Hand-over note: autonomous dozer

I visited an earthworks service company that builds and maintains its own field equipment. They level landfill and blasted ground where they no longer want a driver. They need an autonomous crawler dozer without a cab, with a six-way blade in front and a three-shank ripper behind. Five a year.

- **Transport and gates:** at most 6.2 m long with the blade straight, 3.6 m wide, 2.8 m high with aerials, and 12.5 t ready to work.
- **Ground:** soft fill, at most 40 kPa under the tracks. At least 230 mm under the belly on hard ground.
- **Pull:** 157 kN at the tracks. Blade and ripper must each stand it, the ripper with its load shared by the shanks. 65 kN at 3 km/h when pushing; 8 km/h between jobs.
- **Blade:** pushes and lifts 4 t of loose soil (1.6 t/m³). Cuts at least 2.9 m wide when straight. Edge 750 mm up and 400 mm down. Angles 22° each way and still clears a path for both tracks. Tilts 7° each way.
- **Ripper:** 250 mm deep; 450 mm clear of the ground when raised.
- **Duty:** a ten-hour shift at 60% engine load without refuelling, in dust and mud, up to 40 °C.
- **Guidance:** must know its heading at standstill. Their survey antennas screw onto 5/8-11 UNC. 24 V supply.
- **Safety:** people on the ground and the radio operator can both stop it, and no single fault may defeat the stop. Assessment to ISO 17757.
- **Upkeep:** their fitters change the edges, shanks and tips in the field with hand tools, so none of these may weigh over 45 kg.

We are a heavy fabricator with cutting, forming, welding, machining, assembly and paint. Foundries, forges, heat treaters, moulders, spring makers, and hydraulic, engine and electronics suppliers are within reach.

# The design

## What soft fill and full pull fix

At 12.5 t and 40 kPa the tracks need 12,500 × 9.81 / 40,000 = 3.07 m². On a 2.31 m wheelbase that is 664 mm of shoe a side, so I take 700 mm. The tracks are then 2,590 mm wide overall.

The blade's width follows from the angle. Its edge lies 480 mm ahead of the ball it turns on, so at 22° the leading corner moves inward. To cover 1,295 mm it needs a half width of (1,295 + 480 sin 22°) / cos 22° = 1,591 mm. I take 1,610 mm.

The pull of 157 kN exceeds the machine's weight of 108 kN. Tracks will usually slip first, so it is mainly a strength case.

## Four layout choices

| Choice | Taken | Alternative and why it loses |
|---|---|---|
| Power | 91 kW diesel | Battery: 10 h × 55 kW at 0.15 kWh/kg is 3.7 t. Less about 0.7 t of engine, cooling and fuel, the machine reaches 14 t |
| Travel | one closed hydrostatic loop a side | Clutch-and-brake steering: steps the drive in turns, and adds clutches for the controller to modulate |
| Push arms | between frame and tracks | Outside arms: they stand in the way of a blade that angles, and widen the machine |
| Ripper | parallelogram | Single-pivot arm: over the same 71° of travel the tips would turn by 71° |

The inside arms are tight: 30 mm to the frame rail, 18 mm to the belly guards when lowered, and 30 mm to the shoes.

## Frame and tracks

Two 25 mm plate rails stand on two 200 × 200 × 12 box beams that carry the track frames. With all the weight on one track, each beam sees 108 kN × 0.56 m / 2 = 30 kN m, about 57 MPa.

Seven bottom rollers a side carry about 8 kN each at rest. A spring pushes each idler forward: 170 mm of squeeze × 453 N/mm = 77 kN, and 97 kN after 45 mm of recoil. Full reverse pull puts 2 × 78.5 = 157 kN on an idler, so the recoil then ends on a solid stop.

## Blade on one ball

A 140 mm ball takes the push. Two cylinders angle the blade, one tilts it, and a turnbuckle sets its pitch. The tilt cylinder's base pin stands on the vertical axis through the ball, so angling does not change its length.

| Axis | Needs | Has at 26 MPa (travel: 42.5 MPa) |
|---|---|---|
| Each sprocket | 78.5 kN × 0.335 m = 26.3 kN m | 26.5 peak, 18 continuous |
| Lift, at the bottom | 4 t at the edge, 85 kN m, plus about 22 for blade and arms | 2 × 153 kN × 0.55 m = 168 kN m |
| Angle | 157 kN, 0.65 m off centre: 102 kN m | (131 + 89) kN × 0.52 m = 114 kN m; 103 at full angle |
| Tilt | 4 t, 1 m off centre: 39 kN m | 114 kN × 0.485 m = 55 kN m |
| Ripper, held down | 250 kN | 255 kN |

Deep cuts set the bore of the lift cylinders. At 400 mm the full pull draws the blade in with 157 kN × 0.80 m, plus 22 for blade and arms: 148 kN m, and 158 at the lowest 467 mm. With a 90 mm bore they would hold 125 kN m, and give way in cuts deeper than about 260 mm. I take 100 mm, though it lifts a quarter slower.

The travel drives are bought with gears, brake and taper-roller bearings. Cylinder and link pins are 45 mm. The worst load is the ripper cylinder's push. It shears the pin with 319 kN / (2 × 1,590 mm²) = 100 MPa, and bends it with 160 kN × 31 mm = 5.0 kN m, about 560 MPa. That needs 42CrMo4, quenched and tempered to a yield of 650 MPa, and leaves little in hand. Fatigue under repeated pushes is not in that sum; it must be worked out before release, and the pin made thicker if it falls short.

## Holding the ripper down

At full depth the links slope 29°. The pull then lifts the carriage with 157 kN × 0.74 m × sin 29° = 56 kN m. The cylinder resists on its rod side with a lever of 226 mm, which asks 250 kN. A 125 × 56 cylinder gives 255 kN; a 110 mm bore with that rod would give 183 kN.

## Working without a driver

Two antennas 1.41 m apart give heading at standstill. Lidar and cameras stand on the hood, and a people sensor looks aft. Stop buttons, radio stop and watchdog open two relay channels. Either channel cuts the supply of the travel pumps' coils and the brake valve, the pilot valve and the engine's run input. The springs then centre the pumps and set the brakes.

## Pieces at five machines a year

This volume pays for no dies, so nearly everything is cut plate, folded sheet or turned bar.

| Pieces | Material | Process and what it asks |
|---|---|---|
| Frames, arms, blade box, ripper carriage | S355 | plasma or laser cut, welded; lift pivots line-bored afterwards, with 2 mm a side left |
| Moldboard, shanks | wear steel 450 HB | laser or plasma cut; moldboard rolled, in three lengths |
| Edges, shoes | wear steel 450 HB | sawn from flat or rolled angle, drilled |
| Rollers | C45 | turned, induction hardened, bush seats ground |
| Idler rims | wear steel 450 HB | strip rolled to a ring, seam welded |
| Sprockets | 42CrMo4 | flame cut, pilot milled, hardened |
| Pins, shafts | 42CrMo4 | turned; running pins hardened and ground |
| Bushes | phosphor bronze | turned from cast tube |
| Ripper tips | 42CrMo4 | sand cast round a cored pocket, 1.5° draft |
| Housing, tanks | DC01, 3 mm | laser cut, 4 mm inside fold radius |

Engine, pumps, valve, travel drives, chains, cylinders, cooler, seals and electronics are bought, apart from the relay board of the stop circuit.

## Hoses over moving joints

The implement pump gives 103 l/min. The ripper can take all of it, so it gets 3/4 inch hose at about 6 m/s. Lift, angle and tilt take up to 60 l/min a cylinder, in 5/8 inch hose at 5 m/s. On the tilt cylinder 3/4 inch hose could burst: with the blade fully raised, angled and tilted, one hose may bend slightly tighter than the 120 mm radius that this size needs. 5/8 inch hose allows 100 mm, and 60 l/min still pushes the tilt cylinder through its stroke in 0.9 s. Hoses for the arms leave each rail through a 100 mm hole and hang in a bight behind the lift pivot. Looms follow the same ways.

## Assembly and service

1. Weld main and track frames; machine pivots and drive seats.
2. Fit drives, recoil sets, idlers and rollers; then fuel tank, chains and shoes.
3. Fit fenders and lower in the engine. The travel pump goes in behind the lift tie and forward under it.
4. Add cooler, tanks, valve and controls; then exhaust, hood and housing.
5. Pin on push frame, blade and ripper; close the belly.

A belly hatch reaches the travel drives' hoses and bolts. The cheeks unscrew for the controls, and a rear grille for washing the cooler. The cutting edge is split into two lengths of about 37 kg, plus end bits. One 2.4 m piece would weigh 74 kg.

## Check against the brief

| Target | Verdict |
|---|---|
| 6.2 × 3.6 × 2.8 m | met: about 5.62 × 3.22 × 2.54 m |
| 12.5 t | 11.0 t estimated; to be weighed |
| 40 kPa; 230 mm | met: 33 kPa; 263 mm under the hatch bolts |
| 157 kN | missed: 2 × 26.5 / 0.335 = 158 kN at the chain on average, with no reserve for track friction. Travel pumps, motors and gearboxes must all grow by the share that friction takes, which has to be measured; pull to be tested, blade and ripper to be load-tested |
| 65 kN at 3 km/h | about 72 kN estimated from 60 kW at the tracks; to be tested |
| 8 km/h | met: 9.0 km/h |
| 4 t of soil | to be tested: 0.8 × 3.07 m × (1.02 m)² is about 2.55 m³, or 4.1 t, almost without reserve; lift has the torque with the load at the edge |
| 2.9 m cut; 750 up, 400 down | met: 3.22 m; 839 and 467 mm |
| 22° and a path for both tracks; 7° tilt | met with the blade level: 18 mm to spare at 22°; travel 25° and 8°. Tilting 7° as well shifts the edge sideways by 400 mm × sin 7° = 49 mm, which can uncover part of one track. Whether both are needed at once is still to be asked of the buyer; if so, the blade must be wider |
| Ripper 250 deep, 450 clear | met: about 317 and 536 mm |
| Ten hours | 190 l at about 14 l/h is over 13 h; to be tested |
| 40 °C, dust and mud | to be tested |
| Heading, antenna thread, 24 V | met: dual-antenna receiver with antennas 1.41 m apart; 5/8-11 UNC bolts on the masts; two 12 V batteries in series |
| Stops and ISO 17757 | missed for people at the nose, who have no stop button in reach; two channels built in, but brake valve and pilot cut-off are single, so it is not shown that no single fault defeats the stop: a failure analysis from buttons to brakes has to settle that; assessment to be done |
| 45 kg, hand tools | met: heaviest about 37 kg; edges bolted, shanks and tips pinned |

Weak spots I accept, save where I name a change:

- Beyond about 23° of angle the leading corner no longer covers its track; at 25° it is 39 mm short.
- The ripper cylinder has 2% in hand, before the carriage's own weight helps.
- One outer shank taking all 157 kN would put about 370 MPa in the ripper tube, above yield. At 108 kN, where the tracks should slip, it is about 256 MPa.
- An obstacle at the blade's corner turns the blade at about 71 kN, or 62 kN at the trailing corner at full angle.
- The bend of the tilt hoses with the blade fully raised, angled and tilted is still to be tested against their 100 mm radius.
- The stop buttons are at the rear corners, with none at the nose. Two more must go on brackets at the tracks' outer edges, wired into both channels, as far forward as a person standing clear of blade and tracks can reach. On the body's sides, 1,295 − 920 = 375 mm further in, the hand would have to cross a moving track. The fenders end 2.0 m behind the front of the tracks, and push arms and lift cylinders move between frame and tracks. What carries the brackets and their leads that far forward has still to be worked out.

I have yet to draw the larger travel pumps and drives and the two stop buttons, so the model that follows lacks them. Both changes hold up its release, as do the fatigue sum for the pins and the failure analysis of the stop.

design.py (build123d, millimetres) builds the pieces and their assembly, and ends with product, the parts list, where each made piece names the folder of its shop programs. Its other words: bodies: what moves as one, the first standing still; joins: how the copies of a body hold; joints: a tree, each at 0 in the pose drawn; stops: copies that meet at the end of a range; loops: pins that close a linkage; couples: gears, screws, belts and cables; rolls: how it runs on the floor; springs: their two ends; cables: drawn only; order: each copy with the way it comes from, and how far; show: about six seconds of the product at work; along: threaded on before the wire is fixed; digs: goes into the ground; yearly: how many are made in a year; spec: the ratings, loads, sizes and flows of such a product; drives: what moves each axis; tools: tool points with their payload. Part 1 of 7:

FILE: design.py
"""Cabless autonomous crawler dozer: six-way blade, three-shank ripper. x forward from the sprocket axis, y to the left, z up."""
import math
from collections import namedtuple
from functools import cache

from build123d import *


# Stock plate
T2, T3, T5, T6, T8, T10, T13, T16, T19, T25, T32, T38, T51 = 1.52, 3.04, 4.76, 6.35, 7.94, 9.53, 12.7, 15.88, 19.05, 25.4, 31.75, 38.1, 50.8
# Metric screws: coarse pitch, clearance hole, hexagon head (across flats, height), key
PITCH = {3: 0.5, 4: 0.7, 5: 0.8, 6: 1, 8: 1.25, 10: 1.5, 12: 1.75, 14: 2, 16: 2, 20: 2.5}
CLEAR = {3: 3.4, 4: 4.5, 5: 5.5, 6: 6.6, 8: 9, 10: 11, 12: 13.5, 14: 15.5, 16: 17.5, 20: 22}
HEXAGON = {8: (13, 5.3), 10: (16, 6.4), 12: (18, 7.5), 14: (21, 8.8), 16: (24, 10), 20: (30, 12.5)}
KEY = {3: 2.5, 4: 3, 5: 4, 6: 5, 8: 6, 10: 8, 12: 10, 16: 14, 20: 17}
FIT_UP = 0.2  # a hole that a piece is welded into is so much larger
PIPE_PLAY, BEAM_PLAY = 2.5, 3  # the holes for stock pipe and box tube take them at the top of their tolerance; each lies against one side of its hole to be welded
PIPE_SHIFT = PIPE_PLAY / 2 - 0.05
EDGE_BREAK = 0.3  # every cut edge is brushed or ground back so far at the bench, before bending, welding and paint
BORING_STOCK = 2  # a side, in bores that are line-bored after welding
BUSH_GRIP = 0.08  # a bronze bush is so much larger than its ground or bored seat; its bore closes by as much, and is turned that much wider
SIDES = (1, -1)  # left, right
FORE, AFT, LEFT, RIGHT, UP, DOWN = (1, 0, 0), (-1, 0, 0), (0, 1, 0), (0, -1, 0), (0, 0, 1), (0, 0, -1)
# A pattern of tapped holes: the face that they enter, their places on it, thread size and depth
Taps = namedtuple("Taps", "face points d depth")
NIPPLE = Taps(Plane.XY, [(0, 0)], 8, 8)  # the thread of a grease nipple


def polar(r, angle, x=0, y=0):
    return x + r * math.cos(math.radians(angle)), y + r * math.sin(math.radians(angle))


def ring(pcd, count, start=0, x=0, y=0):
    return [polar(pcd / 2, start + 360 * k / count, x, y) for k in range(count)]


def grid(xs, ys):
    return [(x, y) for x in xs for y in ys]


def halves(points):
    """A symmetric outline from the half whose second coordinate is positive."""
    return [*points, *[(p[0], -p[1], *p[2:]) for p in reversed(points) if p[1]]]


def across(points):
    """A symmetric outline from the half whose first coordinate is positive."""
    return [*points, *[(-p[0], *p[1:]) for p in reversed(points) if p[0]]]


def face_at(origin, normal, x_dir=None):
    return Plane(origin, x_dir or (LEFT if abs(Vector(normal).normalized().X) > 0.99 else FORE), normal)


def side_plane(thickness):
    """The x-z plane from which a plate of that thickness grows to stand centred on y = 0."""
    return Plane.XZ.offset(-thickness / 2)

# Main frame: two plate rails on two box beams
RAIL_IN = 360
RAIL_OUT = RAIL_IN + T25
FRAME_REAR, RAIL_SPLICE, FRAME_CHIN, FRAME_FRONT = -370, 1150, 2440, 2640
FRAME_LOW, FRAME_HIGH, BAY_HIGH = 290, 1070, 1010
BEAM, BEAM_WALL, BEAM_X, BEAM_Z = 200, 12, (620, 1330), 420
LIFT_PIVOT = (1600, 400)
PIVOT_PIN, PIVOT_BORE, PIVOT_BOSS, PIVOT_BOSS_LONG = 70, 70.1, 130, 67
ARM_Y, ARM_EYE = 490, 140  # middle of each push arm, and width of its eye
PIVOT_GAP = 6  # each side of an arm, for the flange of its bush and a shim
BELLY_X, BELLY_LONG = (1160, 1800), 630
BELLY_TAPS = Taps(face_at((0, 0, FRAME_LOW), DOWN), grid((60, 315, 570), (RAIL_IN + T25 / 2, -RAIL_IN - T25 / 2)), 12, 24)
HATCH_X, HATCH_HALF, HATCH_LAP = (-200, 300), 290, 44  # way in from below to the hoses and bolts of both travel drives
HATCH_TAPS = Taps(face_at((0, 0, FRAME_LOW), DOWN), [(x, y) for x, y in grid((HATCH_X[0] - HATCH_LAP / 2, sum(HATCH_X) / 2, HATCH_X[1] + HATCH_LAP / 2), (HATCH_HALF + HATCH_LAP / 2, 0, -HATCH_HALF - HATCH_LAP / 2))
                                                    if y or x != sum(HATCH_X) / 2], 12, T25)
RIPPER_TAPS = Taps(face_at((FRAME_REAR - T25, 0, 0), AFT, RIGHT), grid((-290, 290), (338, 490, 738, 862)) + grid((-195, -100, 100, 195), (338, 462)), 20, T25)  # close round the ripper's forks
RIPPER_PORT = (-312, 975)  # y and z of the hole for the ripper's hoses
PIVOT_TAPS = Taps(Plane.XY.offset(PIVOT_BOSS_LONG), ring(100, 3), 10, 20)
ARM_PORT, LIFT_PORT = (1250, 800), (1230, 940)  # x and z of the holes that lead hoses out through the rails
HOSE_PORT, ARM_HOSE_PORT = 80, 100  # diameter of a hole for two hoses, and of one for the four that follow a push arm
# Pins of cylinders and links: all of one size, each held by a keeper in a groove
PIN, PIN_HOLE, FORK_GAP, LUG_R = 45, 45.24, 72, 62
FORK_MID, FORK_OUT = (FORK_GAP + T25) / 2, FORK_GAP / 2 + T25
KEEPER_BOLTS = grid((42,), (-22, 22))
LIFT_BASE, LIFT_WALL_X, GUSSET_REAR, GUSSET_Z = (1530, 1010), 1405, 1000, 1000
# Engine bay
ENGINE_FEET, ENGINE_SHELF_Z = grid((1470, 2380), (285, -285)), 600  # each rear mount carries 1.6 kN of engine and pumps, each front one 1 kN
MOUNT_TAPS = Taps(Plane.XY, grid((-62, 62), (0,)), 12, T16)

# Undercarriage
TRACK_Y, WHEELBASE = 945, 2310
LINKS, CHAIN_PITCH = 40, 168.5
LINK_RAIL, LINK_FOOT, LINK_IN, LINK_OUT, BUSHING = 52, 42, 36, 88, 50  # from the pins to the rail and to the shoe; half widths; bushing diameter
SHOE_WIDE, SHOE_THICK, GROUSER = 700, 16, 47
SHOE_EDGES = (2, 166)
SHOE_TAPS = Taps(face_at((0, 0, -LINK_FOOT), DOWN), [(58, 54), (58, -54), (110, 70), (110, -70)], 14, 22)
PIN_LINE = LINK_FOOT + SHOE_THICK + GROUSER
TEETH, SPROCKET_Z, SPROCKET_TIP, SPROCKET_PLAY = 25, 510, 354, 0.5
SPROCKET_R = CHAIN_PITCH / 2 / math.sin(2 * math.pi / TEETH)  # the chain meets every second gap
IDLER_R, IDLER_Z, IDLER_WIDE, IDLER_GUIDE, IDLER_HUB = 276, 448, 170, 70, 130  # welded up from rolled rings, as it is over the swing of the lathe
HOOP = 359.9  # degrees; the seam of a rolled ring is welded
ROLLER_R, ROLLER_FLANGE, INNER_FLANGE, ROLLER_X = 92, 105, 100, (1870, 1636, 1402, 1168, 934, 630, 396)
ROLLER_Z = PIN_LINE + LINK_RAIL + ROLLER_R
CARRIER_R, CARRIER_X, CARRIER_HIGH = 75, 1100, 850  # top roller; height of the pins over it
HUB_HALF, JOURNAL, BUSH_SEAT, SEAL, SEAL_DEEP, SHAFT_END, COLLAR_IN, COLLAR_WIDE = 107, 50, 60, 90, 9, 45, 110, T38  # inside of rollers and idlers
SHOULDER, COLLAR, CAP_LONG = COLLAR_IN + SEAL_DEEP, 108, 24  # each collar houses the standing half of a seal, and butts on the shaft's shoulder
OIL_PLUG, OIL_WAY, OIL_HOLE = Taps(Plane.XY.offset(COLLAR_IN + COLLAR_WIDE), [(0, 0)], 20, 24), 28, 4.5  # each hub is filled through its shaft, between the bushes
COLLAR_HIGH, COLLAR_BOLT, COLLAR_HALF = 51, 74, 92  # the bolts stand clear of the boss for a socket of 40
RAIL_LOW, RAIL_REAR = ROLLER_Z + COLLAR_HIGH, 300
WALL_OUT, WALL_LOW, WALL_HIGH, WALL_REAR, WALL_FRONT, ROOF_HIGH, ROOF_FRONT = 165, RAIL_LOW + T19, 545, 400, 2390, 622, 1990
WALL_IN = WALL_OUT - T16
COVER_X, COVER_SCREWS = (900, 2040), grid((930, 1265, 2010), (350, 510)) + grid((1595, 1840), (405, 510))
GUARD_SCREWS = grid((440,), (370, 480))
SIGHT_SLOT = (2275, IDLER_Z - 3)  # shows how far the idler has been set forward
GUARD_Y, WEAR_Z, FRONT_WEAR_X, CENTRE_WEAR_X, GUARD_RIB_X = WALL_OUT + 3, 130, (2130, 2230, 2330), (1265, 1540), (1298, 1507)
YOKE_REAR, YOKE_HALF, RECOIL = 1990, 52, 45
SLIDE_REAR, SLIDE_WIDE = 1570, 40  # with rail, wall and web, each lower slide bar makes a box that carries the idler's fork
SLIDE_Z = YOKE_HALF + 0.5 + T19 / 2
TRACK_DECK_EDGE, TRACK_DECK_CROWN, TRACK_DECK_NOTCH = 539, 564, [(1945, 75), (ROOF_FRONT, 115)]  # the deck arches over the recoil spring, and leaves room for the idler set right back
YOKE_TAPS = Taps(face_at((YOKE_REAR, 0, IDLER_Z), AFT, RIGHT), grid((0,), (-26, 26)), 16, 30)
SEAT_X, SPRING_LONG, SPRING_OUT, SPRING_WIRE, SPRING_ROD = 1050, 700, 190, 38, 36
SPRING_FREE, SPRING_COILS, ROD_END = 870, 13, -SPRING_LONG - T38 - 45  # 453 N/mm: 77 kN as fitted, 0.7 of the machine's weight, and 97 kN at the end of the recoil; solid at 608
SEAT_TAPS = Taps(face_at((SEAT_X - T38, 0, IDLER_Z), FORE), grid((-120, 120), (0,)), 12, T38)
BARREL_X = SEAT_X + SPRING_LONG
WINDOW_HIGH, WINDOWS = 485, [(SEAT_X + 20, 1560, 375), (1625, 1822, 405)]  # rear, front and sill of the ways in to the bolts of the spring plate and to the grease valve
GREASE_PORT = Taps(face_at((0, 45, 42), LEFT), [(0, 0)], 10, 16)  # it opens at the floor of the adjuster's bore, behind the seal wherever the piston stands
MOTOR_TUBE, DRIVE_PILOT, DRIVE_DRUM, DRIVE_OUT = 406.4, 280, 400, 243  # the travel drive's axis is its z, which starts in the middle of the track
DRIVE_TAPS = Taps(face_at((0, 0, -WALL_IN), DOWN), ring(330, 12, 15), 20, 32)
DRIVE_PLATE, DRIVE_SEAT, DRIVE_BORE = 30, 386, DRIVE_PILOT + 0.1  # its thickness under the seat; seat and bore are machined after welding
DRIVE_HOLD = ring(428, 4, 45)  # holes by which the mill holds it down
HUB_TAPS = Taps(Plane.XY.offset(-T51 / 2), ring(446, 20), 16, 28)
SPROCKET_HOLD = ring(446, 5, 9)  # holes by which the mill holds it down


def chain_path(sag):
    """The line of the pins: along the ground, round the idler, in two sagging spans over the top roller, and round the sprocket."""
    def span(a, b):
        return [(a[0] + (b[0] - a[0]) * k / 50, a[1] + (b[1] - a[1]) * k / 50 - sag * math.sin(math.pi * k / 50) ** 2) for k in range(1, 50)]
    idler = [polar(math.hypot(IDLER_R + LINK_RAIL + 0.1, CHAIN_PITCH / 2), a / 2, WHEELBASE, IDLER_Z) for a in range(-178, 174)]
    sprocket = [polar(SPROCKET_R, a / 2, 0, SPROCKET_Z) for a in range(180, 517)]
    start, crest = (ROLLER_X[-1] - 70, PIN_LINE), (CARRIER_X, CARRIER_HIGH)
    return [start, (start[0] + 10 * CHAIN_PITCH, PIN_LINE), *idler, *span(idler[-1], crest), crest, *span(crest, sprocket[0]), *sprocket, start, (1000, PIN_LINE)]


def chain_walk(sag):
    path = chain_path(sag)
    pins, k = [path[0]], 1
    for _ in range(LINKS):
        while math.dist(path[k], pins[-1]) < CHAIN_PITCH:
            k += 1
        (x0, z0), (x1, z1), (px, pz) = path[k - 1], path[k], pins[-1]
        a, b, c = (x1 - x0) ** 2 + (z1 - z0) ** 2, (x1 - x0) * (x0 - px) + (z1 - z0) * (z0 - pz), (x0 - px) ** 2 + (z0 - pz) ** 2 - CHAIN_PITCH ** 2
        t = (math.sqrt(b * b - a * c) - b) / a
        pins.append((x0 + t * (x1 - x0), z0 + t * (z1 - z0)))
    return pins


def chain_pins():
    """The pins of the closed chain: the sag takes up what the links have to spare."""
    low, high = 0, 90
    for _ in range(36):
        pins = chain_walk((low + high) / 2)
        low, high = ((low + high) / 2, high) if pins[-1][0] > pins[0][0] else (low, (low + high) / 2)
    return pins[:-1]


PINS = chain_pins()
LINK_PLACES = [Pos(a[0], 0, a[1]) * Rot(Y=-math.degrees(math.atan2(b[1] - a[1], b[0] - a[0]))) for a, b in zip(PINS, PINS[1:] + PINS[:1])]
SPROCKET_TURN = math.degrees(math.atan2(min(PINS)[1] - SPROCKET_Z, min(PINS)[0]))
CARRIER_Z = min(a[1] + (b[1] - a[1]) * (CARRIER_X - a[0]) / (b[0] - a[0]) - (LINK_RAIL + CARRIER_R + 0.1) * CHAIN_PITCH / (a[0] - b[0])
                for a, b in zip(PINS, PINS[1:]) if a[0] >= CARRIER_X > b[0])

# Push frame and blade. Their pieces are drawn with the cutting edge on the ground, and then raised together
LIFT_POSE, LIFT_UP, LIFT_DOWN, BLADE_ANGLE, BLADE_TILT, CUTTING_ANGLES = 12.5, 20.8, -12, 25, 8, (54, 58)
ARM_LOW, ARM_HIGH, ARM_HALF, ARM_FRONT, ARM_BACK, ARM_BEND, ARM_LIP = 290, 510, 60, 3280, 3065, 365, 15
ARM_KNEE = [(2866, ARM_Y - ARM_HALF), (ARM_BACK, 236)]
PIVOT_BUSH = 85
LIFT_EYE, ANGLE_BASE, ANGLE_EYE, TILT_Z, TILT_EYE_Y = (2460, 835), (2535, 690), (520, 700), 890, 640
BALL_AT, BALL, BALL_NECK, BALL_SHANK, SLEEVE, SLEEVE_X = (3410, 0, 400), 140, 80, 100, 140, (3055, 3290)
STUD_TAPS = Taps(face_at((0, 0, SLEEVE_X[0] - BALL_AT[0] + 1), DOWN), ring(56, 3, 90), 20, 32)
SOCKET, BALL_SEAT, CAP_THICK, CAP_BORE = 246, BALL + 0.2, T32, 127
CAP, CAP_SPIGOT, SOCKET_RIM = 226, 220, 12  # the socket's rim holds the two caps together
SOCKET_NIPPLE, BOSS_NIPPLE = (SOCKET / 2, 0, 25), (PIVOT_BOSS / 2,)
CAP_TAPS = Taps(face_at((0, 0, T2), DOWN), ring(180, 8, 22.5), 16, 32)
POST_HALF, POST_BACK, LINK_Z, LINK_X, LINK_REACH = 70, 3150, 1060, (3250, 3560), 75
TIP_X, EDGE_SLOPE, EDGE_WIDE, EDGE_BOLT, EDGE_PITCH, BLADE_HALF = 3890, 55, 220, 110, 152.4, 1610
EDGE_LAND, EDGE_BEVEL, PLOUGH_HEAD, PLOUGH_LONG = 5, 30, 33.6, 65
EDGE_HOLES, BIT_HOLES = [((k + 0.5) * EDGE_PITCH, EDGE_BOLT) for k in range(8)], grid((1260, 1375, 1490), (EDGE_BOLT, 155))  # y, and how far up the face
BIT_START = len(EDGE_HOLES) * EDGE_PITCH
BOARD_SPLIT = 762  # the moldboard is butt-welded from three lengths that the cutting table takes
BOARD_HALF, BOARD_R, BOARD_LEAN, BOARD_HIGH, SPILL_HIGH, SPILL_HALF, BLADE_HIGH = 1524, 680, 15, 975, 1070, 600, 1133
BACK_X, BACK_HIGH, BACK_LOW, HEEL = 3510, 970, 270, (3555, 175)
RIB_Y, BOLSTER, BOLSTER_BACK = (85, 450, 580, 705, 1110), (75, 245), T19 + T10 + T16  # ribs stand behind the socket and the ends of each lug; a bolster backs the cutting edge
BLADE_SENSOR_TAPS = Taps(face_at((BACK_X - T13, -260, 860), AFT, RIGHT), grid((-45, 45), (-30, 30)), 6, T13)
# Hoses SAE 100R19, 28 MPa, of 5/8 and 3/4 inch bore: outside diameter, bend radius, the port to ISO 6149 that goes with each, and its boss
Hose = namedtuple("Hose", "d bend port boss")
HOSE_16, HOSE_19 = Hose(25, 100, "M22 x 1.5", 32), Hose(29, 120, "M27 x 2", 40)
ELBOW_HIGH = 40  # from a cylinder's bore to the middle of an elbow port, which looks along the barrel toward its base
# Cylinders: bore, rod, stroke, length between the pins when closed, where the barrel starts and ends, hose, spherical bearings in the eyes, position sensor, which ports are elbows
Ram = namedtuple("Ram", "bore rod stroke closed start end hose swivels sensed elbows", defaults=[False, ()])
LIFT_RAM, ANGLE_RAM, TILT_RAM = Ram(100, 50, 347, 723, 75, 620, HOSE_16, False), Ram(80, 45, 443, 654, 72, 584, HOSE_16, True, True, (0, 1)), Ram(90, 50, 140, 570, 115, 455, HOSE_16, True)
TILT_PORTS = (*polar(1, 30), 0)  # in the barrel's own axes: its ports look down and a little aft, clear of post and nose at full angle
EYE, EYE_WIDE, EYE_BALL = 100, 34, 72
EYE_PLAY = 2  # end play of a plain eye between its welded lugs
GUARD_TAPS = Taps(face_at((0, ANGLE_RAM.bore / 2 + 34, 0), LEFT), grid((0,), (-250, -500)), 10, 14)


def on_edge(up, behind=0):
    """A point (x, z) so far up the face of the cutting edge from its tip, and so far behind that face."""
    return polar(behind, 270 - EDGE_SLOPE, *polar(up, 180 - EDGE_SLOPE, TIP_X, 0))


def on_lean(z, behind=0):
    """The point at height z on the moldboard's upper flat, or on a plane so far behind it."""
    x0, z0 = on_edge(577, T19)
    return x0 + (z - z0) * math.tan(math.radians(BOARD_LEAN)) - behind / math.cos(math.radians(BOARD_LEAN)), z


RAISED = Pos(LIFT_PIVOT[0], 0, LIFT_PIVOT[1]) * Rot(Y=-LIFT_POSE) * Pos(-LIFT_PIVOT[0], 0, -LIFT_PIVOT[1])
EDGE_FACE = Plane((TIP_X, 0, 0), LEFT, (math.sin(math.radians(EDGE_SLOPE)), 0, math.cos(math.radians(EDGE_SLOPE))))  # its x is the product's y, its y runs up the edge

# Ripper: a parallelogram. The carriage is drawn round its lower pin
RIPPER_POSE, RIPPER_UP, RIPPER_DOWN = 24, 42, -29
RIPPER_PIVOT, RIPPER_LINK, RIPPER_SPAN, RIPPER_Y, RIPPER_EYE = (-490, 400), 740, 400, 290, 230
BRACKET_FACE = FRAME_REAR - 2 * T25
LINK_DEPTHS = (120, 96)  # lower, upper
LINK_BUSH, LINK_PLAY = 55, 2.5  # the end play of a link between its cheeks takes up what they draw in welding
TUBE_AT, TUBE, TUBE_LONG, SHANK_PITCH = (-145, 55), 168, 1580, 743  # pipe NPS 6, which may come up to 169.9 across
SHANK_RAKE, SHANK_WIDE, SHANK_PIN, HOLDER_GAP = -15, 130, 30, T38 + 1  # shanks and holders lean about the tube's axis
SHANK_PIN_SHORT = 2.5  # the pin ends so far inside its holder, so that the washer always seats on the holder's side
SHANK_BACK, HOLDER_LOW, HOLDER_HIGH = -250, -100, 100
TOOTH_AT, TOOTH_ANGLE = (-165, -325), -28  # the shank's nose, and the way it points
TIP_LONG, TIP_WIDE, TIP_PIN, TIP_PIN_AT, DRAFT, CORE_PRINT = 200, 66, 16, 28, 1.5, 40
NOSE_LONG, NOSE_ROOT, NOSE_END, NOSE_HOLE = 70, 29, 14, 22  # the tip seats on the nose's taper; its pin only keeps it on, and has room behind it in the hole
RIPPER_RAM = Ram(125, 56, 250, 660, 75, 555, HOSE_19, False, True, (1,))
RIPPER_RAM_PORTS = (*polar(1, 120), 0)  # in the barrel's own axes: its ports look up and a little to the left, so that the hoses clear the bracket with the ripper raised
RAM_PIPE, RAM_PIPE_END = 25, 215  # a steel pipe of 19 bore leads from the rod end to a port near the base, which moves little

# Body: folded sheet. The corners are those of its inner surface, on the left
BEND_R, BEND_RELIEF, GAP = 4, 1.5, 4  # inside radius of the folds; notch at their ends; gap round a door
DECK = FRAME_HIGH + T13  # top of the fenders
ROOF_Z, ROOF_HALF, EAVES_Y, EAVES_Z, BODY_REAR, CHEEK_X = 2118, 340, 730, 2040, -385, 720
CROWN, BROW, BROW_END_X = (1330, ROOF_HALF, ROOF_Z), (1835, 290, 1892), 1790
CHEEK_APEX, CHEEK_UPPER, CHEEK_WAIST, CHEEK_FOOT = (640, 825, 1580), (1610, 517, 1679), (1428, 400, 1346), (1385, 416, DECK + 1)  # the cheek's folds fan out from the apex
BOX_Y, BOX_REAR, BOX_CREASE, BOX_LEAN, BOX_CHAMFER = 917, -660, 1630, 24, 32
BOX_PEAK, BOX_BROW_Z = (-190, 1957), 1822
DOOR_X, DOOR_LOW, DOOR_HIGH, LOCK_AT, DOOR_SWING = (-530, 220, 662), 1130, 1728, (100, 1465), 100
HINGE_BACK, HINGE_IN, HINGE_Z, PILLAR_X, PILLAR_WIDE = 35, 15, (1220, 1540), (238, 642), 70
LOCK_GRIP, VENT_SCREW_Z = 10, (1190, 1570)  # from the door's face to its cam; the vent panels come off for main valve and urea tank
LOUVRE_X, LOUVRES, LOUVRE_PITCH, LOUVRE_HALF, LOUVRE_RISE = 280, 4, 215, 265, 6
GUARD_SLOT, GUARD_PITCH = 11, 15  # slots that keep a finger from cooler and fan
FIN_X, FIN_TOP_X, FIN_HALF, FIN_HIGH = (-378, 190), (-362, 70), 165, 58
MAST_X, MAST, MAST_WALL, MAST_LONG, POST_SIZE, POST_TOP = -477, 88.9, 4, 455, (120, 80), 1950
MAST_TAPS = Taps(Plane.XY, grid((-46, 46), (-26, 26)), 8, T10)
WHIP_Y, WHIP_KNEE, WHIP_LEAN = 505, (-602, 2066), 45
ROOF_SCREWS = grid((-300, 150, 600, 1200), (305, -305))
SKIN_LUGS = [(-600, BOX_Y - 25), (430, BOX_Y - 25)]
CAM_TAPS = Taps(face_at((0, 0, -LOCK_GRIP - T6 + 0.2), DOWN), [(0, 0)], 6, 10)
PANEL_THREAD = 22  # M22 x 1.5: locks and stop buttons
STOP_AT = (BOX_REAR - T3, 835, 1560)
# Hood: its points are given along its slope, across, and square to its top
HOOD_SLOPE, HOOD_HALF, HOOD_DROP, HOOD_SEAM, HOOD_NOSE, HOOD_LOW = 24.5, 310, 128, 522, 1005, 965
HOOD = Plane((1850, 0, 1875), (math.cos(math.radians(HOOD_SLOPE)), 0, -math.sin(math.radians(HOOD_SLOPE))), (math.sin(math.radians(HOOD_SLOPE)), 0, math.cos(math.radians(HOOD_SLOPE))))
HOOD_REAR, NOSE_CORNER, NOSE_TIP = (HOOD.from_local_coords(p) for p in ((-40, RAIL_OUT, -HOOD_DROP), (1016, RAIL_OUT, -HOOD_DROP), (1095, 257, -54)))
HOOD_BACK_EDGE, MASK_REAR, MASK_LOW, MASK_LEAN = [(1622, 1655), (1440, 1340), (1400, 1085)], 2483, 720, 3
HOOD_DOOR = [(1445, 1104, 15), (2253, 1104, 15), (2253, 1408, 40), (1640, 1566, 15), (1480, 1335, 15)]
HOOD_DOOR_SCREWS = [(2091, 1425), (1786, 1503), (2228, 1200), (2150, 1129), (1705, 1129), (1478, 1129), (1508, 1325)]
HOOD_SIDE_SCREWS = [(2328, 1461), (2200, 1462), (1756, 1640), (2655, 1325), (2642, 1272), (2240, 1035), (2300, 1035)]
HOOD_SCREWS, MASK_SCREWS = grid((1640, 1950, 2260), (985,)), grid((2570,), (780, 900))
BOWS, BOW_WIDE = (HOOD_SEAM + 20, 790), 80
CHAMFER_STRAP_X, CHAMFER_SCREWS = 105, grid((-62, 62), (0,))
GRILLE_HALF, SLAT_LOW, SLAT_PITCH, SLATS = 222, 55, 50, 10
LAMP_AT, POD_HALF, LIDAR_X, CAMERA_AT = 962, 62, 2258, (2150, 1815)
POD_REAR, POD_LINE = 2015, [(2056, 1890), (2145, 1890), (2180, 1838), (2300, 1838), (2332, 1800)]
TWO_SCREWS = Taps(face_at((0, 0, 0), DOWN), grid((-22, 22), (0,)), 6, 12)  # under each sensor and lamp; its lead leaves between them
LAMP_TAPS = TWO_SCREWS._replace(points=grid((0,), (-150, 150)))
LEAD_HOLE, POD_LEADS = 18, grid((300,), (0, 26, -26))
MAST_HOLE_Z = 215
REAR_GRILLE_HALF, REAR_GRILLE_HIGH, REAR_GRILLE_LAP = 335, 1940, 40  # the opening through which the cooler is washed out
REAR_GRILLE_SCREWS = grid((REAR_GRILLE_HALF + REAR_GRILLE_LAP / 2, -REAR_GRILLE_HALF - REAR_GRILLE_LAP / 2), (1130, 1520, 1910))
HORN_AT = (520, 1750)
# Fenders and the frame under the skin
FENDER_IN, OUTRIGGER_X, HOOP_X, HOOP_Y, HOOP_TUBE, HOOP_WALL = 345, (-310, 120, 660), (-310, 660, 1250), 420, 50, 5
FENDER_BOLT_X, COOLER_BOLT_X, SHELF_BOLT_X = (-60, 200, 440, 640, 1300), (-340, -165), (760, 1100)
FOOT_TAPS = Taps(Plane.XY, grid((-48, 48), (0,)), 10, T13)
HOOP_BEAM_Z = ROOF_Z - T13 - HOOP_TUBE / 2


def rail_taps(*xs):
    return Taps(Plane.XY.offset(FRAME_HIGH), grid(xs, (0,)), 12, 26)


def shoulder(x, y):
    return x, y, ROOF_Z - (ROOF_Z - EAVES_Z) * (y - ROOF_HALF) / (EAVES_Y - ROOF_HALF)


def slant(x, z):
    return x, BOX_Y - max(0, z - BOX_CREASE) * math.tan(math.radians(BOX_LEAN)), z


def normal_of(a, b, c):
    return (Vector(b) - Vector(a)).cross(Vector(c) - Vector(a)).normalized()


def toward_x(a, b, x):
    """Where the line through two points has that x."""
    return Vector(a) + (Vector(b) - Vector(a)) * ((x - Vector(a).X) / (Vector(b).X - Vector(a).X))


def on_wall(x, z, out=0):
    """A point on the housing's side wall, or so far outside it."""
    lean = (CHEEK_ROOTS[0].Y - EAVES_Y) / (EAVES_Z - CHEEK_ROOTS[0].Z)
    return x, EAVES_Y + (EAVES_Z - z) * lean + out * math.hypot(1, lean), z


def on_seam(a, b, below, x):
    """The inner face of the facet through three points, a tab's half width under its seam from a to b."""
    return Plane(Plane(toward_x(a, b, x), Vector(a) - Vector(b), normal_of(a, b, below)).location * Pos(0, -TAB_HALF, 0))


TEMPLE = shoulder(1240, 640)
CHEEK_ROOTS = [toward_x(CHEEK_APEX, p, CHEEK_X) for p in (TEMPLE, CHEEK_UPPER, CHEEK_WAIST)]
BROW_END = toward_x(TEMPLE, Vector(TEMPLE) + normal_of(CROWN, TEMPLE, BROW).cross(normal_of(CHEEK_APEX, TEMPLE, CHEEK_UPPER)), BROW_END_X)
CHEEK_HEEL = toward_x(CHEEK_FOOT, Vector(CHEEK_FOOT) + normal_of(CHEEK_APEX, CHEEK_WAIST, CHEEK_FOOT).cross(Vector(UP)), CHEEK_X)
# Each cheek comes off for the controls and the fuse box: two lugs stand on the fender, and two tabs lie behind its upper edge
LUG_HALF, TAB_HALF = 25, 22
CHEEK_LUGS = [face_at(Vector(*tuple(toward_x(CHEEK_HEEL, CHEEK_FOOT, x))[:2], DECK), UP, Vector(CHEEK_FOOT) - CHEEK_HEEL).location * Pos(0, -LUG_HALF, 0) for x in (800, 1170)]
CHEEK_TABS = [on_seam(shoulder(CHEEK_X, EAVES_Y), TEMPLE, CHEEK_ROOTS[0], 800), on_seam(TEMPLE, BROW_END, CHEEK_UPPER, 1620)]
LINER_Y = on_wall(0, BOX_PEAK[1], T3)[1]
MAST_AT = (MAST_X, LINER_Y - T3 - POST_SIZE[1] / 2)
AERIAL_LEADS = grid((-WHIP_Y, WHIP_Y), (WHIP_KNEE[1] - 35,)) + grid((-MAST_AT[1], MAST_AT[1]), (POST_TOP - 100,))
BODY_INSIDE, BOX_INSIDE, HOOD_INSIDE = (500, 0, 1500), (0, 0, 1400), (2300, 0, 1100)
MASK_FACE = face_at((NOSE_TIP.X, 0, NOSE_TIP.Z), (math.cos(math.radians(MASK_LEAN)), 0, -math.sin(math.radians(MASK_LEAN))), LEFT)
CHAMFER_WAY = Vector(0, RAIL_OUT - HOOD_HALF, -HOOD_DROP).normalized()
CHAMFERS = [Plane((0, s * (HOOD_HALF + RAIL_OUT) / 2, -HOOD_DROP / 2), FORE, (0, -s * CHAMFER_WAY.Z, CHAMFER_WAY.Y)) for s in SIDES]  # in the hood's own axes
BOW_SCREWS = grid((0,), (-32, 32))

CRANK_AT, MOUNT_HIGH, TRAY_Z = (1620, 0, 760), 60, 540
SAE4_PILOT, SAE_C_PILOT, SAE_B_PILOT, SAE_A_PILOT, ADAPTER, ADAPTER_THICK = 361.95, 127, 101.6, 82.55, 404, 25
HOUSING_TAPS = Taps(face_at((0, 0, 0), AFT), ring(381, 12, 15), 10, 22)  # SAE 4 flywheel housing
FLYWHEEL_TAPS = Taps(face_at((40, 0, 0), AFT), ring(295.3, 8), 10, 22)  # SAE 10 flywheel
PUMP_TAPS = Taps(Plane.XY.offset(ADAPTER_THICK), ring(181, 2), 16, ADAPTER_THICK)  # SAE C pad
IMPLEMENT_TAPS = Taps(face_at((-545, 0, 0), AFT), ring(146, 2), 12, 24)  # SAE B pad
GEAR_TAPS = Taps(face_at((-785, 0, 0), AFT), ring(106.4, 2), 10, 20)  # SAE A pad
IMPLEMENT_INLET, GEAR_INLET = ((-815, -125, 20), (-2, -1, 1)), ((-970, 0, 70), (-3, 0, 4))  # each mouth, and the way that it looks
TRAY_TAPS = Taps(Plane.XY.offset(TRAY_Z), [(170, -22), (595, 70), (595, -70)], 12, 25)
SADDLE_TAPS = Taps(face_at((0, 0, 0), DOWN), grid((-160, 160), (-60, 60)), 8, 14)
CATALYST_AT, AIR_CLEANER_AT, CATALYST_AXIS, CATALYST_TAIL = (240, 150), (230, -170), 150, 360
EXHAUST, EXHAUST_WALL, EXHAUST_BEND, EXHAUST_TOP = 76.2, 2.6, 200, (1030, 2145)
BELLOWS_LONG, BELLOWS_LAP, LAGGING, LAGGING_TOP, FLAP_HINGE = 150, 30, 13, 1990, (-52, 0, 1)
STAY_TAPS = Taps(face_at((HOOP_X[2], CATALYST_AT[1], HOOP_BEAM_Z - HOOP_TUBE / 2 - T16), DOWN), grid((0,), (-25, 25)), 8, T16)
TURBO_OUTLET, MANIFOLD_INLET, AIR_STUB = (410, 270, 290), (130, -168, 355), 50
FILTER_X, FILTER_Z = 2540, 975
FILTER_SCREWS = grid((FILTER_X - 60, FILTER_X + 60), (FILTER_Z,))
Tank = namedtuple("Tank", "at size neck ring")
FUEL_TANK = Tank((55, 12, 630), (690, 660, 418), (-95, -280), (200, -60))  # 190 l; it stands to the left on its feet, so that the ripper's hoses pass between it and the right rail
OIL_TANK = Tank((-75, -668, DECK), (520, 420, 340), (-140, -90), (120, 0))  # 74 l
TANK_FLOOR, TANK_EAR, NECK_THREAD, NECK_BORE = T8 + T3, 26, 64, 54
SPUD_BORE, SPUD_BARB, SPUD_AT = 45, 51, grid((90, 210), (60,))  # for hose of 2 inch bore; 103 l/min to the implement pump at 1.1 m/s, 79 l/min to the gear pumps at 0.8 m/s
DRAIN_AT, SIGHT_AT, BAFFLE_Y = (-100, 0), (-75, 270), 100
FILLER_AT, FILLER_RISE = (-85, -800, 1590), 20  # the fuel filler stands behind the right door, on a hose down to its tank
RING_TAPS, GASKET, GASKET_FITTED = Taps(Plane.XY.offset(T13), ring(125, 4, 45), 8, T13), 2, 1.6
INSERT_Z = T13 + GASKET_FITTED + 9  # top of the flange of fuel sender and return filter
BATTERY, BATTERY_AT, BATTERY_PITCH = (513, 189, 223), (-48, 572), 200
POLES = [(BATTERY[0] / 2 - 40, y, BATTERY[2]) for y in (-62, 62)]  # minus, plus
STRAP_GAP = 2  # under the feet of each battery's strap, so that its bolts draw it down on the battery
STRAP_TAPS = Taps(Plane.XY, grid((-BATTERY[0] / 2 - 34, BATTERY[0] / 2 + 34), (0,)), 10, T13)
UREA_AT, UREA_TAPS = (460, 660), Taps(Plane.XY, grid((-120, 120), (-142, 142)), 10, T13)
VALVE_AT, VALVE_TAPS, SECTION = (440, -620), Taps(Plane.XY, grid((-168, 168), (-55, 55)), 10, T13), 50
WORK_PORTS = [(ram.hose, (-30, 30)) for ram in (RIPPER_RAM, TILT_RAM)] + [(ram.hose, (-60, -20, 20, 60)) for ram in (ANGLE_RAM, LIFT_RAM)]  # each section's hose, and its ports across the valve
CUT_OFF_COIL, BRAKE_COIL = (2.5 * SECTION, 130, 100), (-2.5 * SECTION, 130, 100)
COOLER_X, COOLER_HALF, COOLER_Z, FAN_Z, FAN, SHROUD_X, FAN_MOTOR_X = (-365, -225), 350, (1120, 1940), 1530, 610, -130, -50
FAN_GUARD_X, FAN_GUARD_HALF = -92, 320
STUB_Z, RADIATOR_CAP = COOLER_Z[1] + 40, (-440, 170)  # the cap stands outside, behind the rear wall
SHROUD_TAPS = [Taps(face_at((-243, s * COOLER_HALF, FAN_Z), (0, s, 0)), grid((0,), (-330, 0, 330)), 8, 14) for s in SIDES]
FAN_MOTOR_TAPS = Taps(face_at((FAN_MOTOR_X, 0, FAN_Z), AFT), ring(106.4, 2, 90), 10, 16)  # SAE A pad
SHELF_X, SHELF_Z = (705, 1205), DECK + T6
Case = namedtuple("Case", "at size plugs")  # a sealed case on a flange; its plugs look toward the middle of the machine
UNITS = {"Computer": Case((862, 235, SHELF_Z), (250, 220, 110), 7), "GNSS receiver": Case((1095, 235, SHELF_Z), (120, 200, 65), 3),
         "Controller": Case((835, -195, SHELF_Z), (200, 150, 50), 7), "Safety case": Case((1080, -195, SHELF_Z), (200, 120, 50), 7),
         "Inertial unit": Case((1040, 500, DECK), (70, 80, 35), 1), "Fuse box": Case((850, 540, DECK), (190, 130, 90), 7),
         "Radio": Case((830, -560, DECK), (130, 120, 55), 4), "Converter": Case((1010, -510, DECK), (100, 90, 45), 2)}
BOARD, BOARD_Z, TERMINAL_Y, POLE_PITCH = (176, 76), 14, 32.5, 3.5
TERMINALS = (2, 4, 4, 7, 6, 2, 2)  # poles, each behind its gland: supply, left stop, right stop, radio, controller, cut-off coil, engine
BOARD_TAPS = Taps(Plane.XY.offset(BOARD_Z), grid((-65, 65), (-34, 34)) + grid((-16, 16), (21,)) + [(0, -34)], 3, 7)
LID_TAPS = Taps(Plane.XY.offset(UNITS["Safety case"].size[2]), grid((-92, 92), (-52, 52)), 4, 10)


def unit_taps(name):
    length, width, _ = UNITS[name].size
    return Taps(Plane.XY, grid((-length / 2 - 10, length / 2 + 10), (10 - width / 2, width / 2 - 10)), 6, T6)


def tank_taps(tank):
    length, width, _ = tank.size
    return Taps(Plane.XY, grid((-length / 2 - TANK_EAR, length / 2 + TANK_EAR), (70 - width / 2, width / 2 - 70)), 10, T13)


# ---------------------------------------------------------------- Sketches and features

def wrap(plane, circles):
    """The outline that a string makes, laid anticlockwise round circles (x, y, r); a negative r is a hollow, none a sharp corner."""
    circles = [(*c, 0)[:3] for c in circles]
    runs = []
    for (x0, y0, r0), (x1, y1, r1) in zip(circles, circles[1:] + circles[:1]):
        out = math.degrees(math.atan2(y1 - y0, x1 - x0) - math.acos(max(-1, min(1, (r0 - r1) / math.hypot(x1 - x0, y1 - y0)))))
        runs.append((polar(r0, out, x0, y0), polar(r1, out, x1, y1), out))
    with BuildSketch(plane) as sketch:
        with BuildLine():
            for (x, y, r), (_, arrive, before), (leave, end, after) in zip(circles, runs[-1:] + runs, runs):
                if math.dist(arrive, leave) > 1e-6:
                    turn = (after - before) % 360 if r > 0 else -((before - after) % 360)
                    ThreePointArc(arrive, polar(r, before + turn / 2, x, y), leave)
                if math.dist(leave, end) > 1e-6:
                    Line(leave, end)
        make_face()
    return sketch.sketch


def outline(plane, corners):
    """A polygon; a corner (x, y, r) is rounded."""
    if sum(a[0] * b[1] - b[0] * a[1] for a, b in zip(corners, corners[1:] + corners[:1])) < 0:
        corners = corners[::-1]
    circles = []
    for before, corner, after in zip(corners[-1:] + corners, corners, corners[1:] + corners[:1]):
        here, r = Vector(corner[:2]), (*corner, 0)[2]
        a, b = (Vector(before[:2]) - here).normalized(), (Vector(after[:2]) - here).normalized()
        centre = here + (a + b) * (r / a.cross(b).length) if r else here
        circles.append((centre.X, centre.Y, math.copysign(r, b.cross(a).Z)))
    return wrap(plane, circles)


def oblong(plane, x0, x1, y0, y1, r=0):
    return outline(plane, [(x0, y0, r), (x1, y0, r), (x1, y1, r), (x0, y1, r)])


def discs(plane, d, points=((0, 0),), bore=0):
    with BuildSketch(plane) as sketch:
        with Locations(*points):
            Circle(d / 2)
            if bore:
                Circle(bore / 2, mode=Mode.SUBTRACT)
    return sketch.sketch


def slots(plane, points, length, width, angle=0):
    with BuildSketch(plane) as sketch:
        with Locations(*points):
            SlotOverall(length, width, rotation=angle)
    return sketch.sketch


def hexagon(plane, flats):
    with BuildSketch(plane) as sketch:
        RegularPolygon(flats / 2, 6, major_radius=False)
    return sketch.sketch


def box_section(plane, width, height, wall):
    with BuildSketch(plane) as sketch:
        RectangleRounded(width, height, 2 * wall)
        RectangleRounded(width - 2 * wall, height - 2 * wall, wall, mode=Mode.SUBTRACT)
    return sketch.sketch


def bent_faces(line, t, radius):
    """The corners of both faces of a bent plate: its outer face follows line, the metal lies to the left; radius is the inside one, unless a corner names its own."""
    points = [Vector(p[:2]) for p in line]
    ways = [(b - a).normalized() for a, b in zip(points, points[1:])]
    outer, inner = [], []
    for given, point, a, b in zip(line, points, ways[:1] + ways, ways + ways[-1:]):
        shift = Vector(0, 0, 1).cross(a + b) * (t / (1 + a.dot(b)))
        r, turn = (*given, radius)[2], a.cross(b).Z
        radii = (0, 0) if abs(turn) < 1e-9 else (r + t, r) if turn > 0 else (r, r + t)
        outer.append((point.X, point.Y, radii[0]))
        inner.append((point.X + shift.X, point.Y + shift.Y, radii[1]))
    return outer, inner


def bent_section(plane, line, t, radius):
    outer, inner = bent_faces(line, t, radius)
    return outline(plane, outer + inner[::-1])


def profile(points):
    """The half section (radius, z) of a round piece."""
    return outline(Plane.XZ, points)


def pierce(sketch, reach=4000):
    extrude(sketch, reach, both=True, mode=Mode.SUBTRACT)


def drill(plane, points, d, depth=None):
    with Locations(plane), Locations(*points):
        Hole(d / 2, depth or 4000)


def tap(taps):
    """Blind tapped holes; the tap drill goes three pitches deeper."""
    r, core, floor = taps.d / 2, (taps.d - PITCH[taps.d]) / 2, taps.depth + 3 * PITCH[taps.d]
    hole = Solid.revolve(profile([(0, 0), (r, 0), (r, -taps.depth), (core, -taps.depth), (core, -floor), (0, -floor - 0.6 * core)]).face(), 360, Axis.Z)
    with Locations(taps.face), Locations(*taps.points):
        add(hole, mode=Mode.SUBTRACT)


def tap_passage(taps, reach):
    """Tapped holes whose tap drill goes on so far, as a way for oil or grease."""
    drill(taps.face, taps.points, taps.d, taps.depth)
    drill(taps.face, taps.points, taps.d - PITCH[taps.d], reach)


def tap_through(taps):
    drill(taps.face, taps.points, taps.d, taps.depth)


def clear(taps):
    """Clearance holes for the screws of a pattern."""
    drill(taps.face, taps.points, CLEAR[taps.d])


def block(x0, x1, y0, y1, z0, z1, r=0, mode=Mode.ADD):
    extrude(oblong(Plane.XY.offset(z0), x0, x1, y0, y1, r), z1 - z0, mode=mode)


def drum(start, way, d, length, mode=Mode.ADD):
    extrude(discs(face_at(start, way), d), length, mode=mode)


def folded(inside, *facets):
    """Sheet on the outside of flat facets. Each is folded from the first earlier one with which it shares an edge; its other shared edges are welded seams."""
    facets = [[Vector(p) for p in facet] for facet in facets]
    normals = []
    for facet in facets:
        normal = sum((a.cross(b) for a, b in zip(facet, facet[1:] + facet[:1])), Vector()).normalized()
        if normal.dot(facet[0] - Vector(inside)) < 0:
            facet.reverse()
            normal = -normal
        normals.append(normal)
    setbacks, folds = [[0] * len(facet) for facet in facets], {}
    for j, facet in enumerate(facets):
        for i, a, b in [(i, a, b) for i in range(j) for a in range(len(facets[i])) for b in range(len(facet))]:
            if (facets[i][a] - facet[b - 1]).length + (facets[i][a - 1] - facet[b]).length < 1e-6:
                convex = normals[j].dot(normals[i].cross(facets[i][a] - facets[i][a - 1])) < 0
                radius, angle = BEND_R if convex else -BEND_R - T3, normals[i].get_angle(normals[j])
                setbacks[i][a] = setbacks[j][b] = 0.3 if j in folds else abs(radius) * math.tan(math.radians(angle / 2))
                folds.setdefault(j, (i, a, b, radius, angle))
    flats = []
    for facet, normal, back in zip(facets, normals, setbacks):
        inward = [normal.cross(facet[k] - facet[k - 1]).normalized() for k in range(len(facet))]
        flats.append([p + (m * (s - m.dot(n) * t) + n * (t - m.dot(n) * s)) / (1 - m.dot(n) ** 2) for p, m, n, s, t in zip(facet, inward, inward[1:] + inward[:1], back, back[1:] + back[:1])])
        extrude(Face(Wire.make_polygon(flats[-1])), T3, dir=normal)
    for j, (i, a, b, radius, angle) in folds.items():
        start, way, skin = flats[i][a - 1], (flats[i][a] - flats[i][a - 1]).normalized(), normals[i] * T3
        ends = []
        for sign, p, q, neighbours in ((1, start, flats[j][b], (setbacks[i][a - 1], setbacks[j][(b + 1) % len(facets[j])])), (-1, flats[i][a], flats[j][b - 1], (setbacks[i][(a + 1) % len(facets[i])], setbacks[j][b - 1]))):
            step = sign * (q - p).dot(way)
            ends.append(p + way * sign * (max(0, step) + BEND_RELIEF * (abs(step) > 1e-6 or any(neighbours))))
        near, far = ends
        revolve(Face(Wire.make_polygon([near, far, far + skin, near + skin])), Axis(near - normals[i] * radius, normals[i].cross(normals[j])), angle)


def brushed(blank):
    """A slotted panel that is lifted off by hand, with its rim and its slots broken on both faces."""
    with BuildPart() as panel:
        add(blank)
        normals = {}
        for face in panel.faces():
            for edge in face.edges():
                normals.setdefault(edge, []).append(face.normal_at(edge @ 0.5))
        chamfer([edge for edge, sides in normals.items() if abs(sides[0].dot(sides[-1])) < 0.9 and not edge.is_closed and abs(edge.length - T3) > 0.05], EDGE_BREAK)
    return panel.part


def right(*points):
    return [(x, -y, z) for x, y, z in map(tuple, points)]


def both(*points):
    """A facet that crosses the middle, from its left corners."""
    return [*points, *right(*points)[::-1]]


def either_side(*places):
    """Places on the left, and their mirror images on the right."""
    return [*places, *[on(*right(p.position, p.z_axis.direction, p.x_axis.direction)) for p in places]]


def steps(first, pitch, count):
    return [first + k * pitch for k in range(count)]


def moved(taps, place):
    return taps._replace(face=Plane(place * Location(taps.face)))


# ---------------------------------------------------------------- Standard screws: class 10.9 on tracks, blade and ripper, 8.8 elsewhere; all go in with threadlocker

@cache
def hex_bolt(d, length):
    """ISO 4017"""
    flats, high = HEXAGON[d]
    with BuildPart() as bolt:
        extrude(hexagon(Plane.XY, flats), high)
        revolve(profile([(0, 0), (flats, 0), (flats / 2, high), (0, high)]), Axis.Z, mode=Mode.INTERSECT)
        drum((0, 0, 0), DOWN, d, length)
    return bolt.part


@cache
def hex_nut(d):
    """ISO 4032"""
    with BuildPart() as nut:
        extrude(hexagon(Plane.XY, HEXAGON[d][0]), {12: 10.8, 16: 14.8}[d])
        Hole(d / 2)
    return nut.part


@cache
def cap_screw(d, length):
    """ISO 4762"""
    with BuildPart() as screw:
        drum((0, 0, 0), UP, {3: 5.5, 4: 7, 5: 8.5, 6: 10, 8: 13, 10: 16}.get(d, 1.5 * d), d)
        drum((0, 0, 0), DOWN, d, length)
        extrude(hexagon(Plane.XY.offset(d), KEY[d]), -0.55 * d, mode=Mode.SUBTRACT)
    return screw.part


@cache
def button_screw(d, length):
    """ISO 7380"""
    with BuildPart() as screw:
        revolve(profile([(0, -length), (d / 2, -length), (d / 2, 0), (0.875 * d, 0), (0.875 * d, 0.1 * d), (0.7 * d, 0.35 * d), (0.36 * d, 0.55 * d), (0, 0.55 * d)]), Axis.Z)
        extrude(hexagon(Plane.XY.offset(0.55 * d), KEY[d] - 1), -0.35 * d, mode=Mode.SUBTRACT)
    return screw.part


def make_grease_nipple():
    """DIN 71412 A"""
    with BuildPart() as nipple:
        extrude(hexagon(Plane.XY, 9), 3.5)
        revolve(profile([(0, -NIPPLE.depth), (NIPPLE.d / 2, -NIPPLE.depth), (NIPPLE.d / 2, 0), (2.6, 0), (2.6, 6), (3.25, 7.5), (2, 10), (0, 10)]), Axis.Z)
    return nipple.part


def nipple_at(r, x=0, z=0):
    """The hole for a grease nipple, which looks along y."""
    return NIPPLE._replace(face=face_at((x, r, z), LEFT), depth=NIPPLE.depth + 4)


# ---------------------------------------------------------------- Main frame

def pin_hole(plane, at, keeper_angle):
    """The hole for a pin, and the two tapped holes for its keeper."""
    drill(plane, [at], PIN_HOLE)
    drill(plane, [polar(math.hypot(x, y), keeper_angle + math.degrees(math.atan2(y, x)), *at) for x, y in KEEPER_BOLTS], 10)


def beam_window(x):
    half = (BEAM + BEAM_PLAY) / 2
    return oblong(Plane.XZ, x - half, x + half, BEAM_Z - BEAM / 2, BEAM_Z + BEAM / 2 + BEAM_PLAY, 2 * BEAM_WALL)

def make_rear_rail():
    with BuildPart() as rail:
        extrude(oblong(side_plane(T25), FRAME_REAR, RAIL_SPLICE, FRAME_LOW, FRAME_HIGH), T25)
        pierce(beam_window(BEAM_X[0]))
        drill(Plane.XZ, [(0, SPROCKET_Z)], MOTOR_TUBE - 2 * T13 - 1)
        tap(rail_taps(*FENDER_BOLT_X[:-1], *COOLER_BOLT_X, *SHELF_BOLT_X))
    return rail.part


def make_front_rail():
    with BuildPart() as rail:
        extrude(outline(side_plane(T25), [(RAIL_SPLICE, FRAME_LOW), (FRAME_CHIN, FRAME_LOW), (FRAME_FRONT, 490), (FRAME_FRONT, BAY_HIGH),
                                          (LIFT_WALL_X + 60, BAY_HIGH), (LIFT_WALL_X, FRAME_HIGH), (RAIL_SPLICE, FRAME_HIGH)]), T25)
        pierce(beam_window(BEAM_X[1]))
        drill(Plane.XZ, [LIFT_PIVOT], PIVOT_BOSS + FIT_UP)
        drill(Plane.XZ, [ARM_PORT], ARM_HOSE_PORT)
        drill(Plane.XZ, [LIFT_PORT], HOSE_PORT)
        tap(BELLY_TAPS._replace(points=[(x + start, 0) for start in BELLY_X for x, y in BELLY_TAPS.points if y > 0]))
        tap(rail_taps(FENDER_BOLT_X[-1]))
        drill(Plane.XZ, HOOD_SCREWS + MASK_SCREWS + FILTER_SCREWS, 10)
    return rail.part


def make_rear_plate():
    with BuildPart() as plate:
        extrude(oblong(Plane.YZ.offset(FRAME_REAR - T25), -RAIL_OUT, RAIL_OUT, FRAME_LOW, FRAME_HIGH), T25)
        tap_through(RIPPER_TAPS)
        drill(Plane.YZ, [RIPPER_PORT], HOSE_PORT)
    return plate.part


def hose_grommet(hole):
    r = hole / 2
    with BuildPart() as grommet:
        revolve(profile([(r - 4, -T25 - 2), (r - 1, -T25 - 2), (r, -T25), (r, 0), (r + 6, 0), (r + 6, 3), (r - 2, 3), (r - 4, 1)]), Axis.Z)
    return grommet.part


def make_hose_grommet():
    return hose_grommet(HOSE_PORT)


def make_arm_hose_grommet():
    return hose_grommet(ARM_HOSE_PORT)


def make_floor_plate():
    with BuildPart() as plate:
        block(FRAME_REAR, RAIL_SPLICE, -RAIL_IN, RAIL_IN, FRAME_LOW, FRAME_LOW + T25)
        pierce(oblong(Plane.XY, *HATCH_X, -HATCH_HALF, HATCH_HALF, 60))
        tap_through(HATCH_TAPS)
    return plate.part


def make_belly_hatch():
    half = HATCH_HALF + HATCH_LAP
    with BuildPart() as hatch:
        block(HATCH_X[0] - HATCH_LAP, HATCH_X[1] + HATCH_LAP, -half, half, FRAME_LOW - T19, FRAME_LOW, 15)
        clear(HATCH_TAPS)
        drill(Plane.XY, [(200, 0)], 80)  # drain
    return hatch.part


def make_chin_plate():
    with BuildPart() as plate:
        extrude(bent_section(side_plane(2 * RAIL_IN), [(FRAME_CHIN - 5, FRAME_LOW + 10), (FRAME_FRONT - 10, 495), (FRAME_FRONT - 10, 740)], T10, 25), 2 * RAIL_IN)
    return plate.part


def make_cross_beam():
    length = 2 * (TRACK_Y - WALL_OUT)
    with BuildPart() as beam:
        extrude(box_section(side_plane(length), BEAM, BEAM, BEAM_WALL), length)
        drill(Plane.XY.offset(-BEAM / 2), [(0, 0)], 9, BEAM_WALL)  # vent
    return beam.part


def make_belly_guard():
    with BuildPart() as guard:
        block(0, BELLY_LONG, -RAIL_OUT - 12, RAIL_OUT + 12, FRAME_LOW - T19, FRAME_LOW, 15)
        clear(BELLY_TAPS)
    return guard.part


def pivot_boss(stock):
    with BuildPart() as boss:
        revolve(tube_section(PIVOT_BOSS, PIVOT_BORE, 0, PIVOT_BOSS_LONG, stock=stock), Axis.Z)
        tap(PIVOT_TAPS)
    return boss.part


def make_pivot_boss():
    """All four are line-bored in one setting when the frame has been welded."""
    return pivot_boss(0)


def make_pivot_lug():
    root = BEAM_X[1] + BEAM / 2
    with BuildPart() as lug:
        extrude(wrap(side_plane(T25), [(root, BEAM_Z - 75), (*LIFT_PIVOT, 105), (root, BEAM_Z + 75)]), T25)
        drill(Plane.XZ, [LIFT_PIVOT], PIVOT_BOSS + FIT_UP)
    return lug.part


def make_lift_wall():
    with BuildPart() as wall:
        extrude(outline(Plane.YZ.offset(LIFT_WALL_X - T25), [(RAIL_OUT, 800), (RAIL_OUT + 50, 800), (570, 900), (570, FRAME_HIGH), (RAIL_OUT, FRAME_HIGH)]), T25)
    return wall.part


def make_lift_gusset():
    with BuildPart() as gusset:
        extrude(outline(Plane.XY, [(LIFT_WALL_X - T25, RAIL_OUT), (LIFT_WALL_X - T25, 560), (LIFT_WALL_X - 60, 560), (GUSSET_REAR, RAIL_OUT + 25), (GUSSET_REAR, RAIL_OUT)]), T19)
    return gusset.part


def make_lift_tie():
    """It joins the rails in the plane of the two gussets, so that the moments of the two lift cylinders meet in it."""
    with BuildPart() as tie:
        extrude(outline(Plane.XY.offset(GUSSET_Z), halves([(LIFT_WALL_X - T25, RAIL_IN), (GUSSET_REAR, RAIL_IN), (GUSSET_REAR, RAIL_IN - 25), (RAIL_SPLICE, 190, 100)])), T19)
    return tie.part


def make_lift_lug():
    with BuildPart() as lug:
        extrude(wrap(side_plane(T25), [(LIFT_WALL_X, 910), (*LIFT_BASE, LUG_R), (LIFT_WALL_X, FRAME_HIGH - 5)]), T25)
        pin_hole(Plane.XZ, LIFT_BASE, 180)
    return lug.part


def make_engine_shelf():
    reach = RAIL_IN - ENGINE_FEET[0][1]
    with BuildPart() as shelf:
        extrude(outline(Plane.XY.offset(-T16), [(-95, reach), (-95, -45, 20), (95, -45, 20), (95, reach)]), T16)
        tap_through(MOUNT_TAPS)
    return shelf.part


def make_shelf_gusset():
    reach = RAIL_IN - ENGINE_FEET[0][1]
    with BuildPart() as gusset:
        extrude(outline(Plane.YZ.offset(-T13 / 2), [(reach, -T16), (-35, -T16), (-35, -35), (reach - 20, -130), (reach, -130)]), T13)
    return gusset.part


# ---------------------------------------------------------------- Track frames

def make_inner_wall():
    with BuildPart() as wall:
        extrude(outline(side_plane(T16), [(WALL_REAR, WALL_LOW), (WALL_FRONT, WALL_LOW), (WALL_FRONT, WALL_HIGH - 20), (ROOF_FRONT + 60, WALL_HIGH - 20), (ROOF_FRONT, WALL_HIGH), (WALL_REAR, WALL_HIGH)]), T16)
    return wall.part
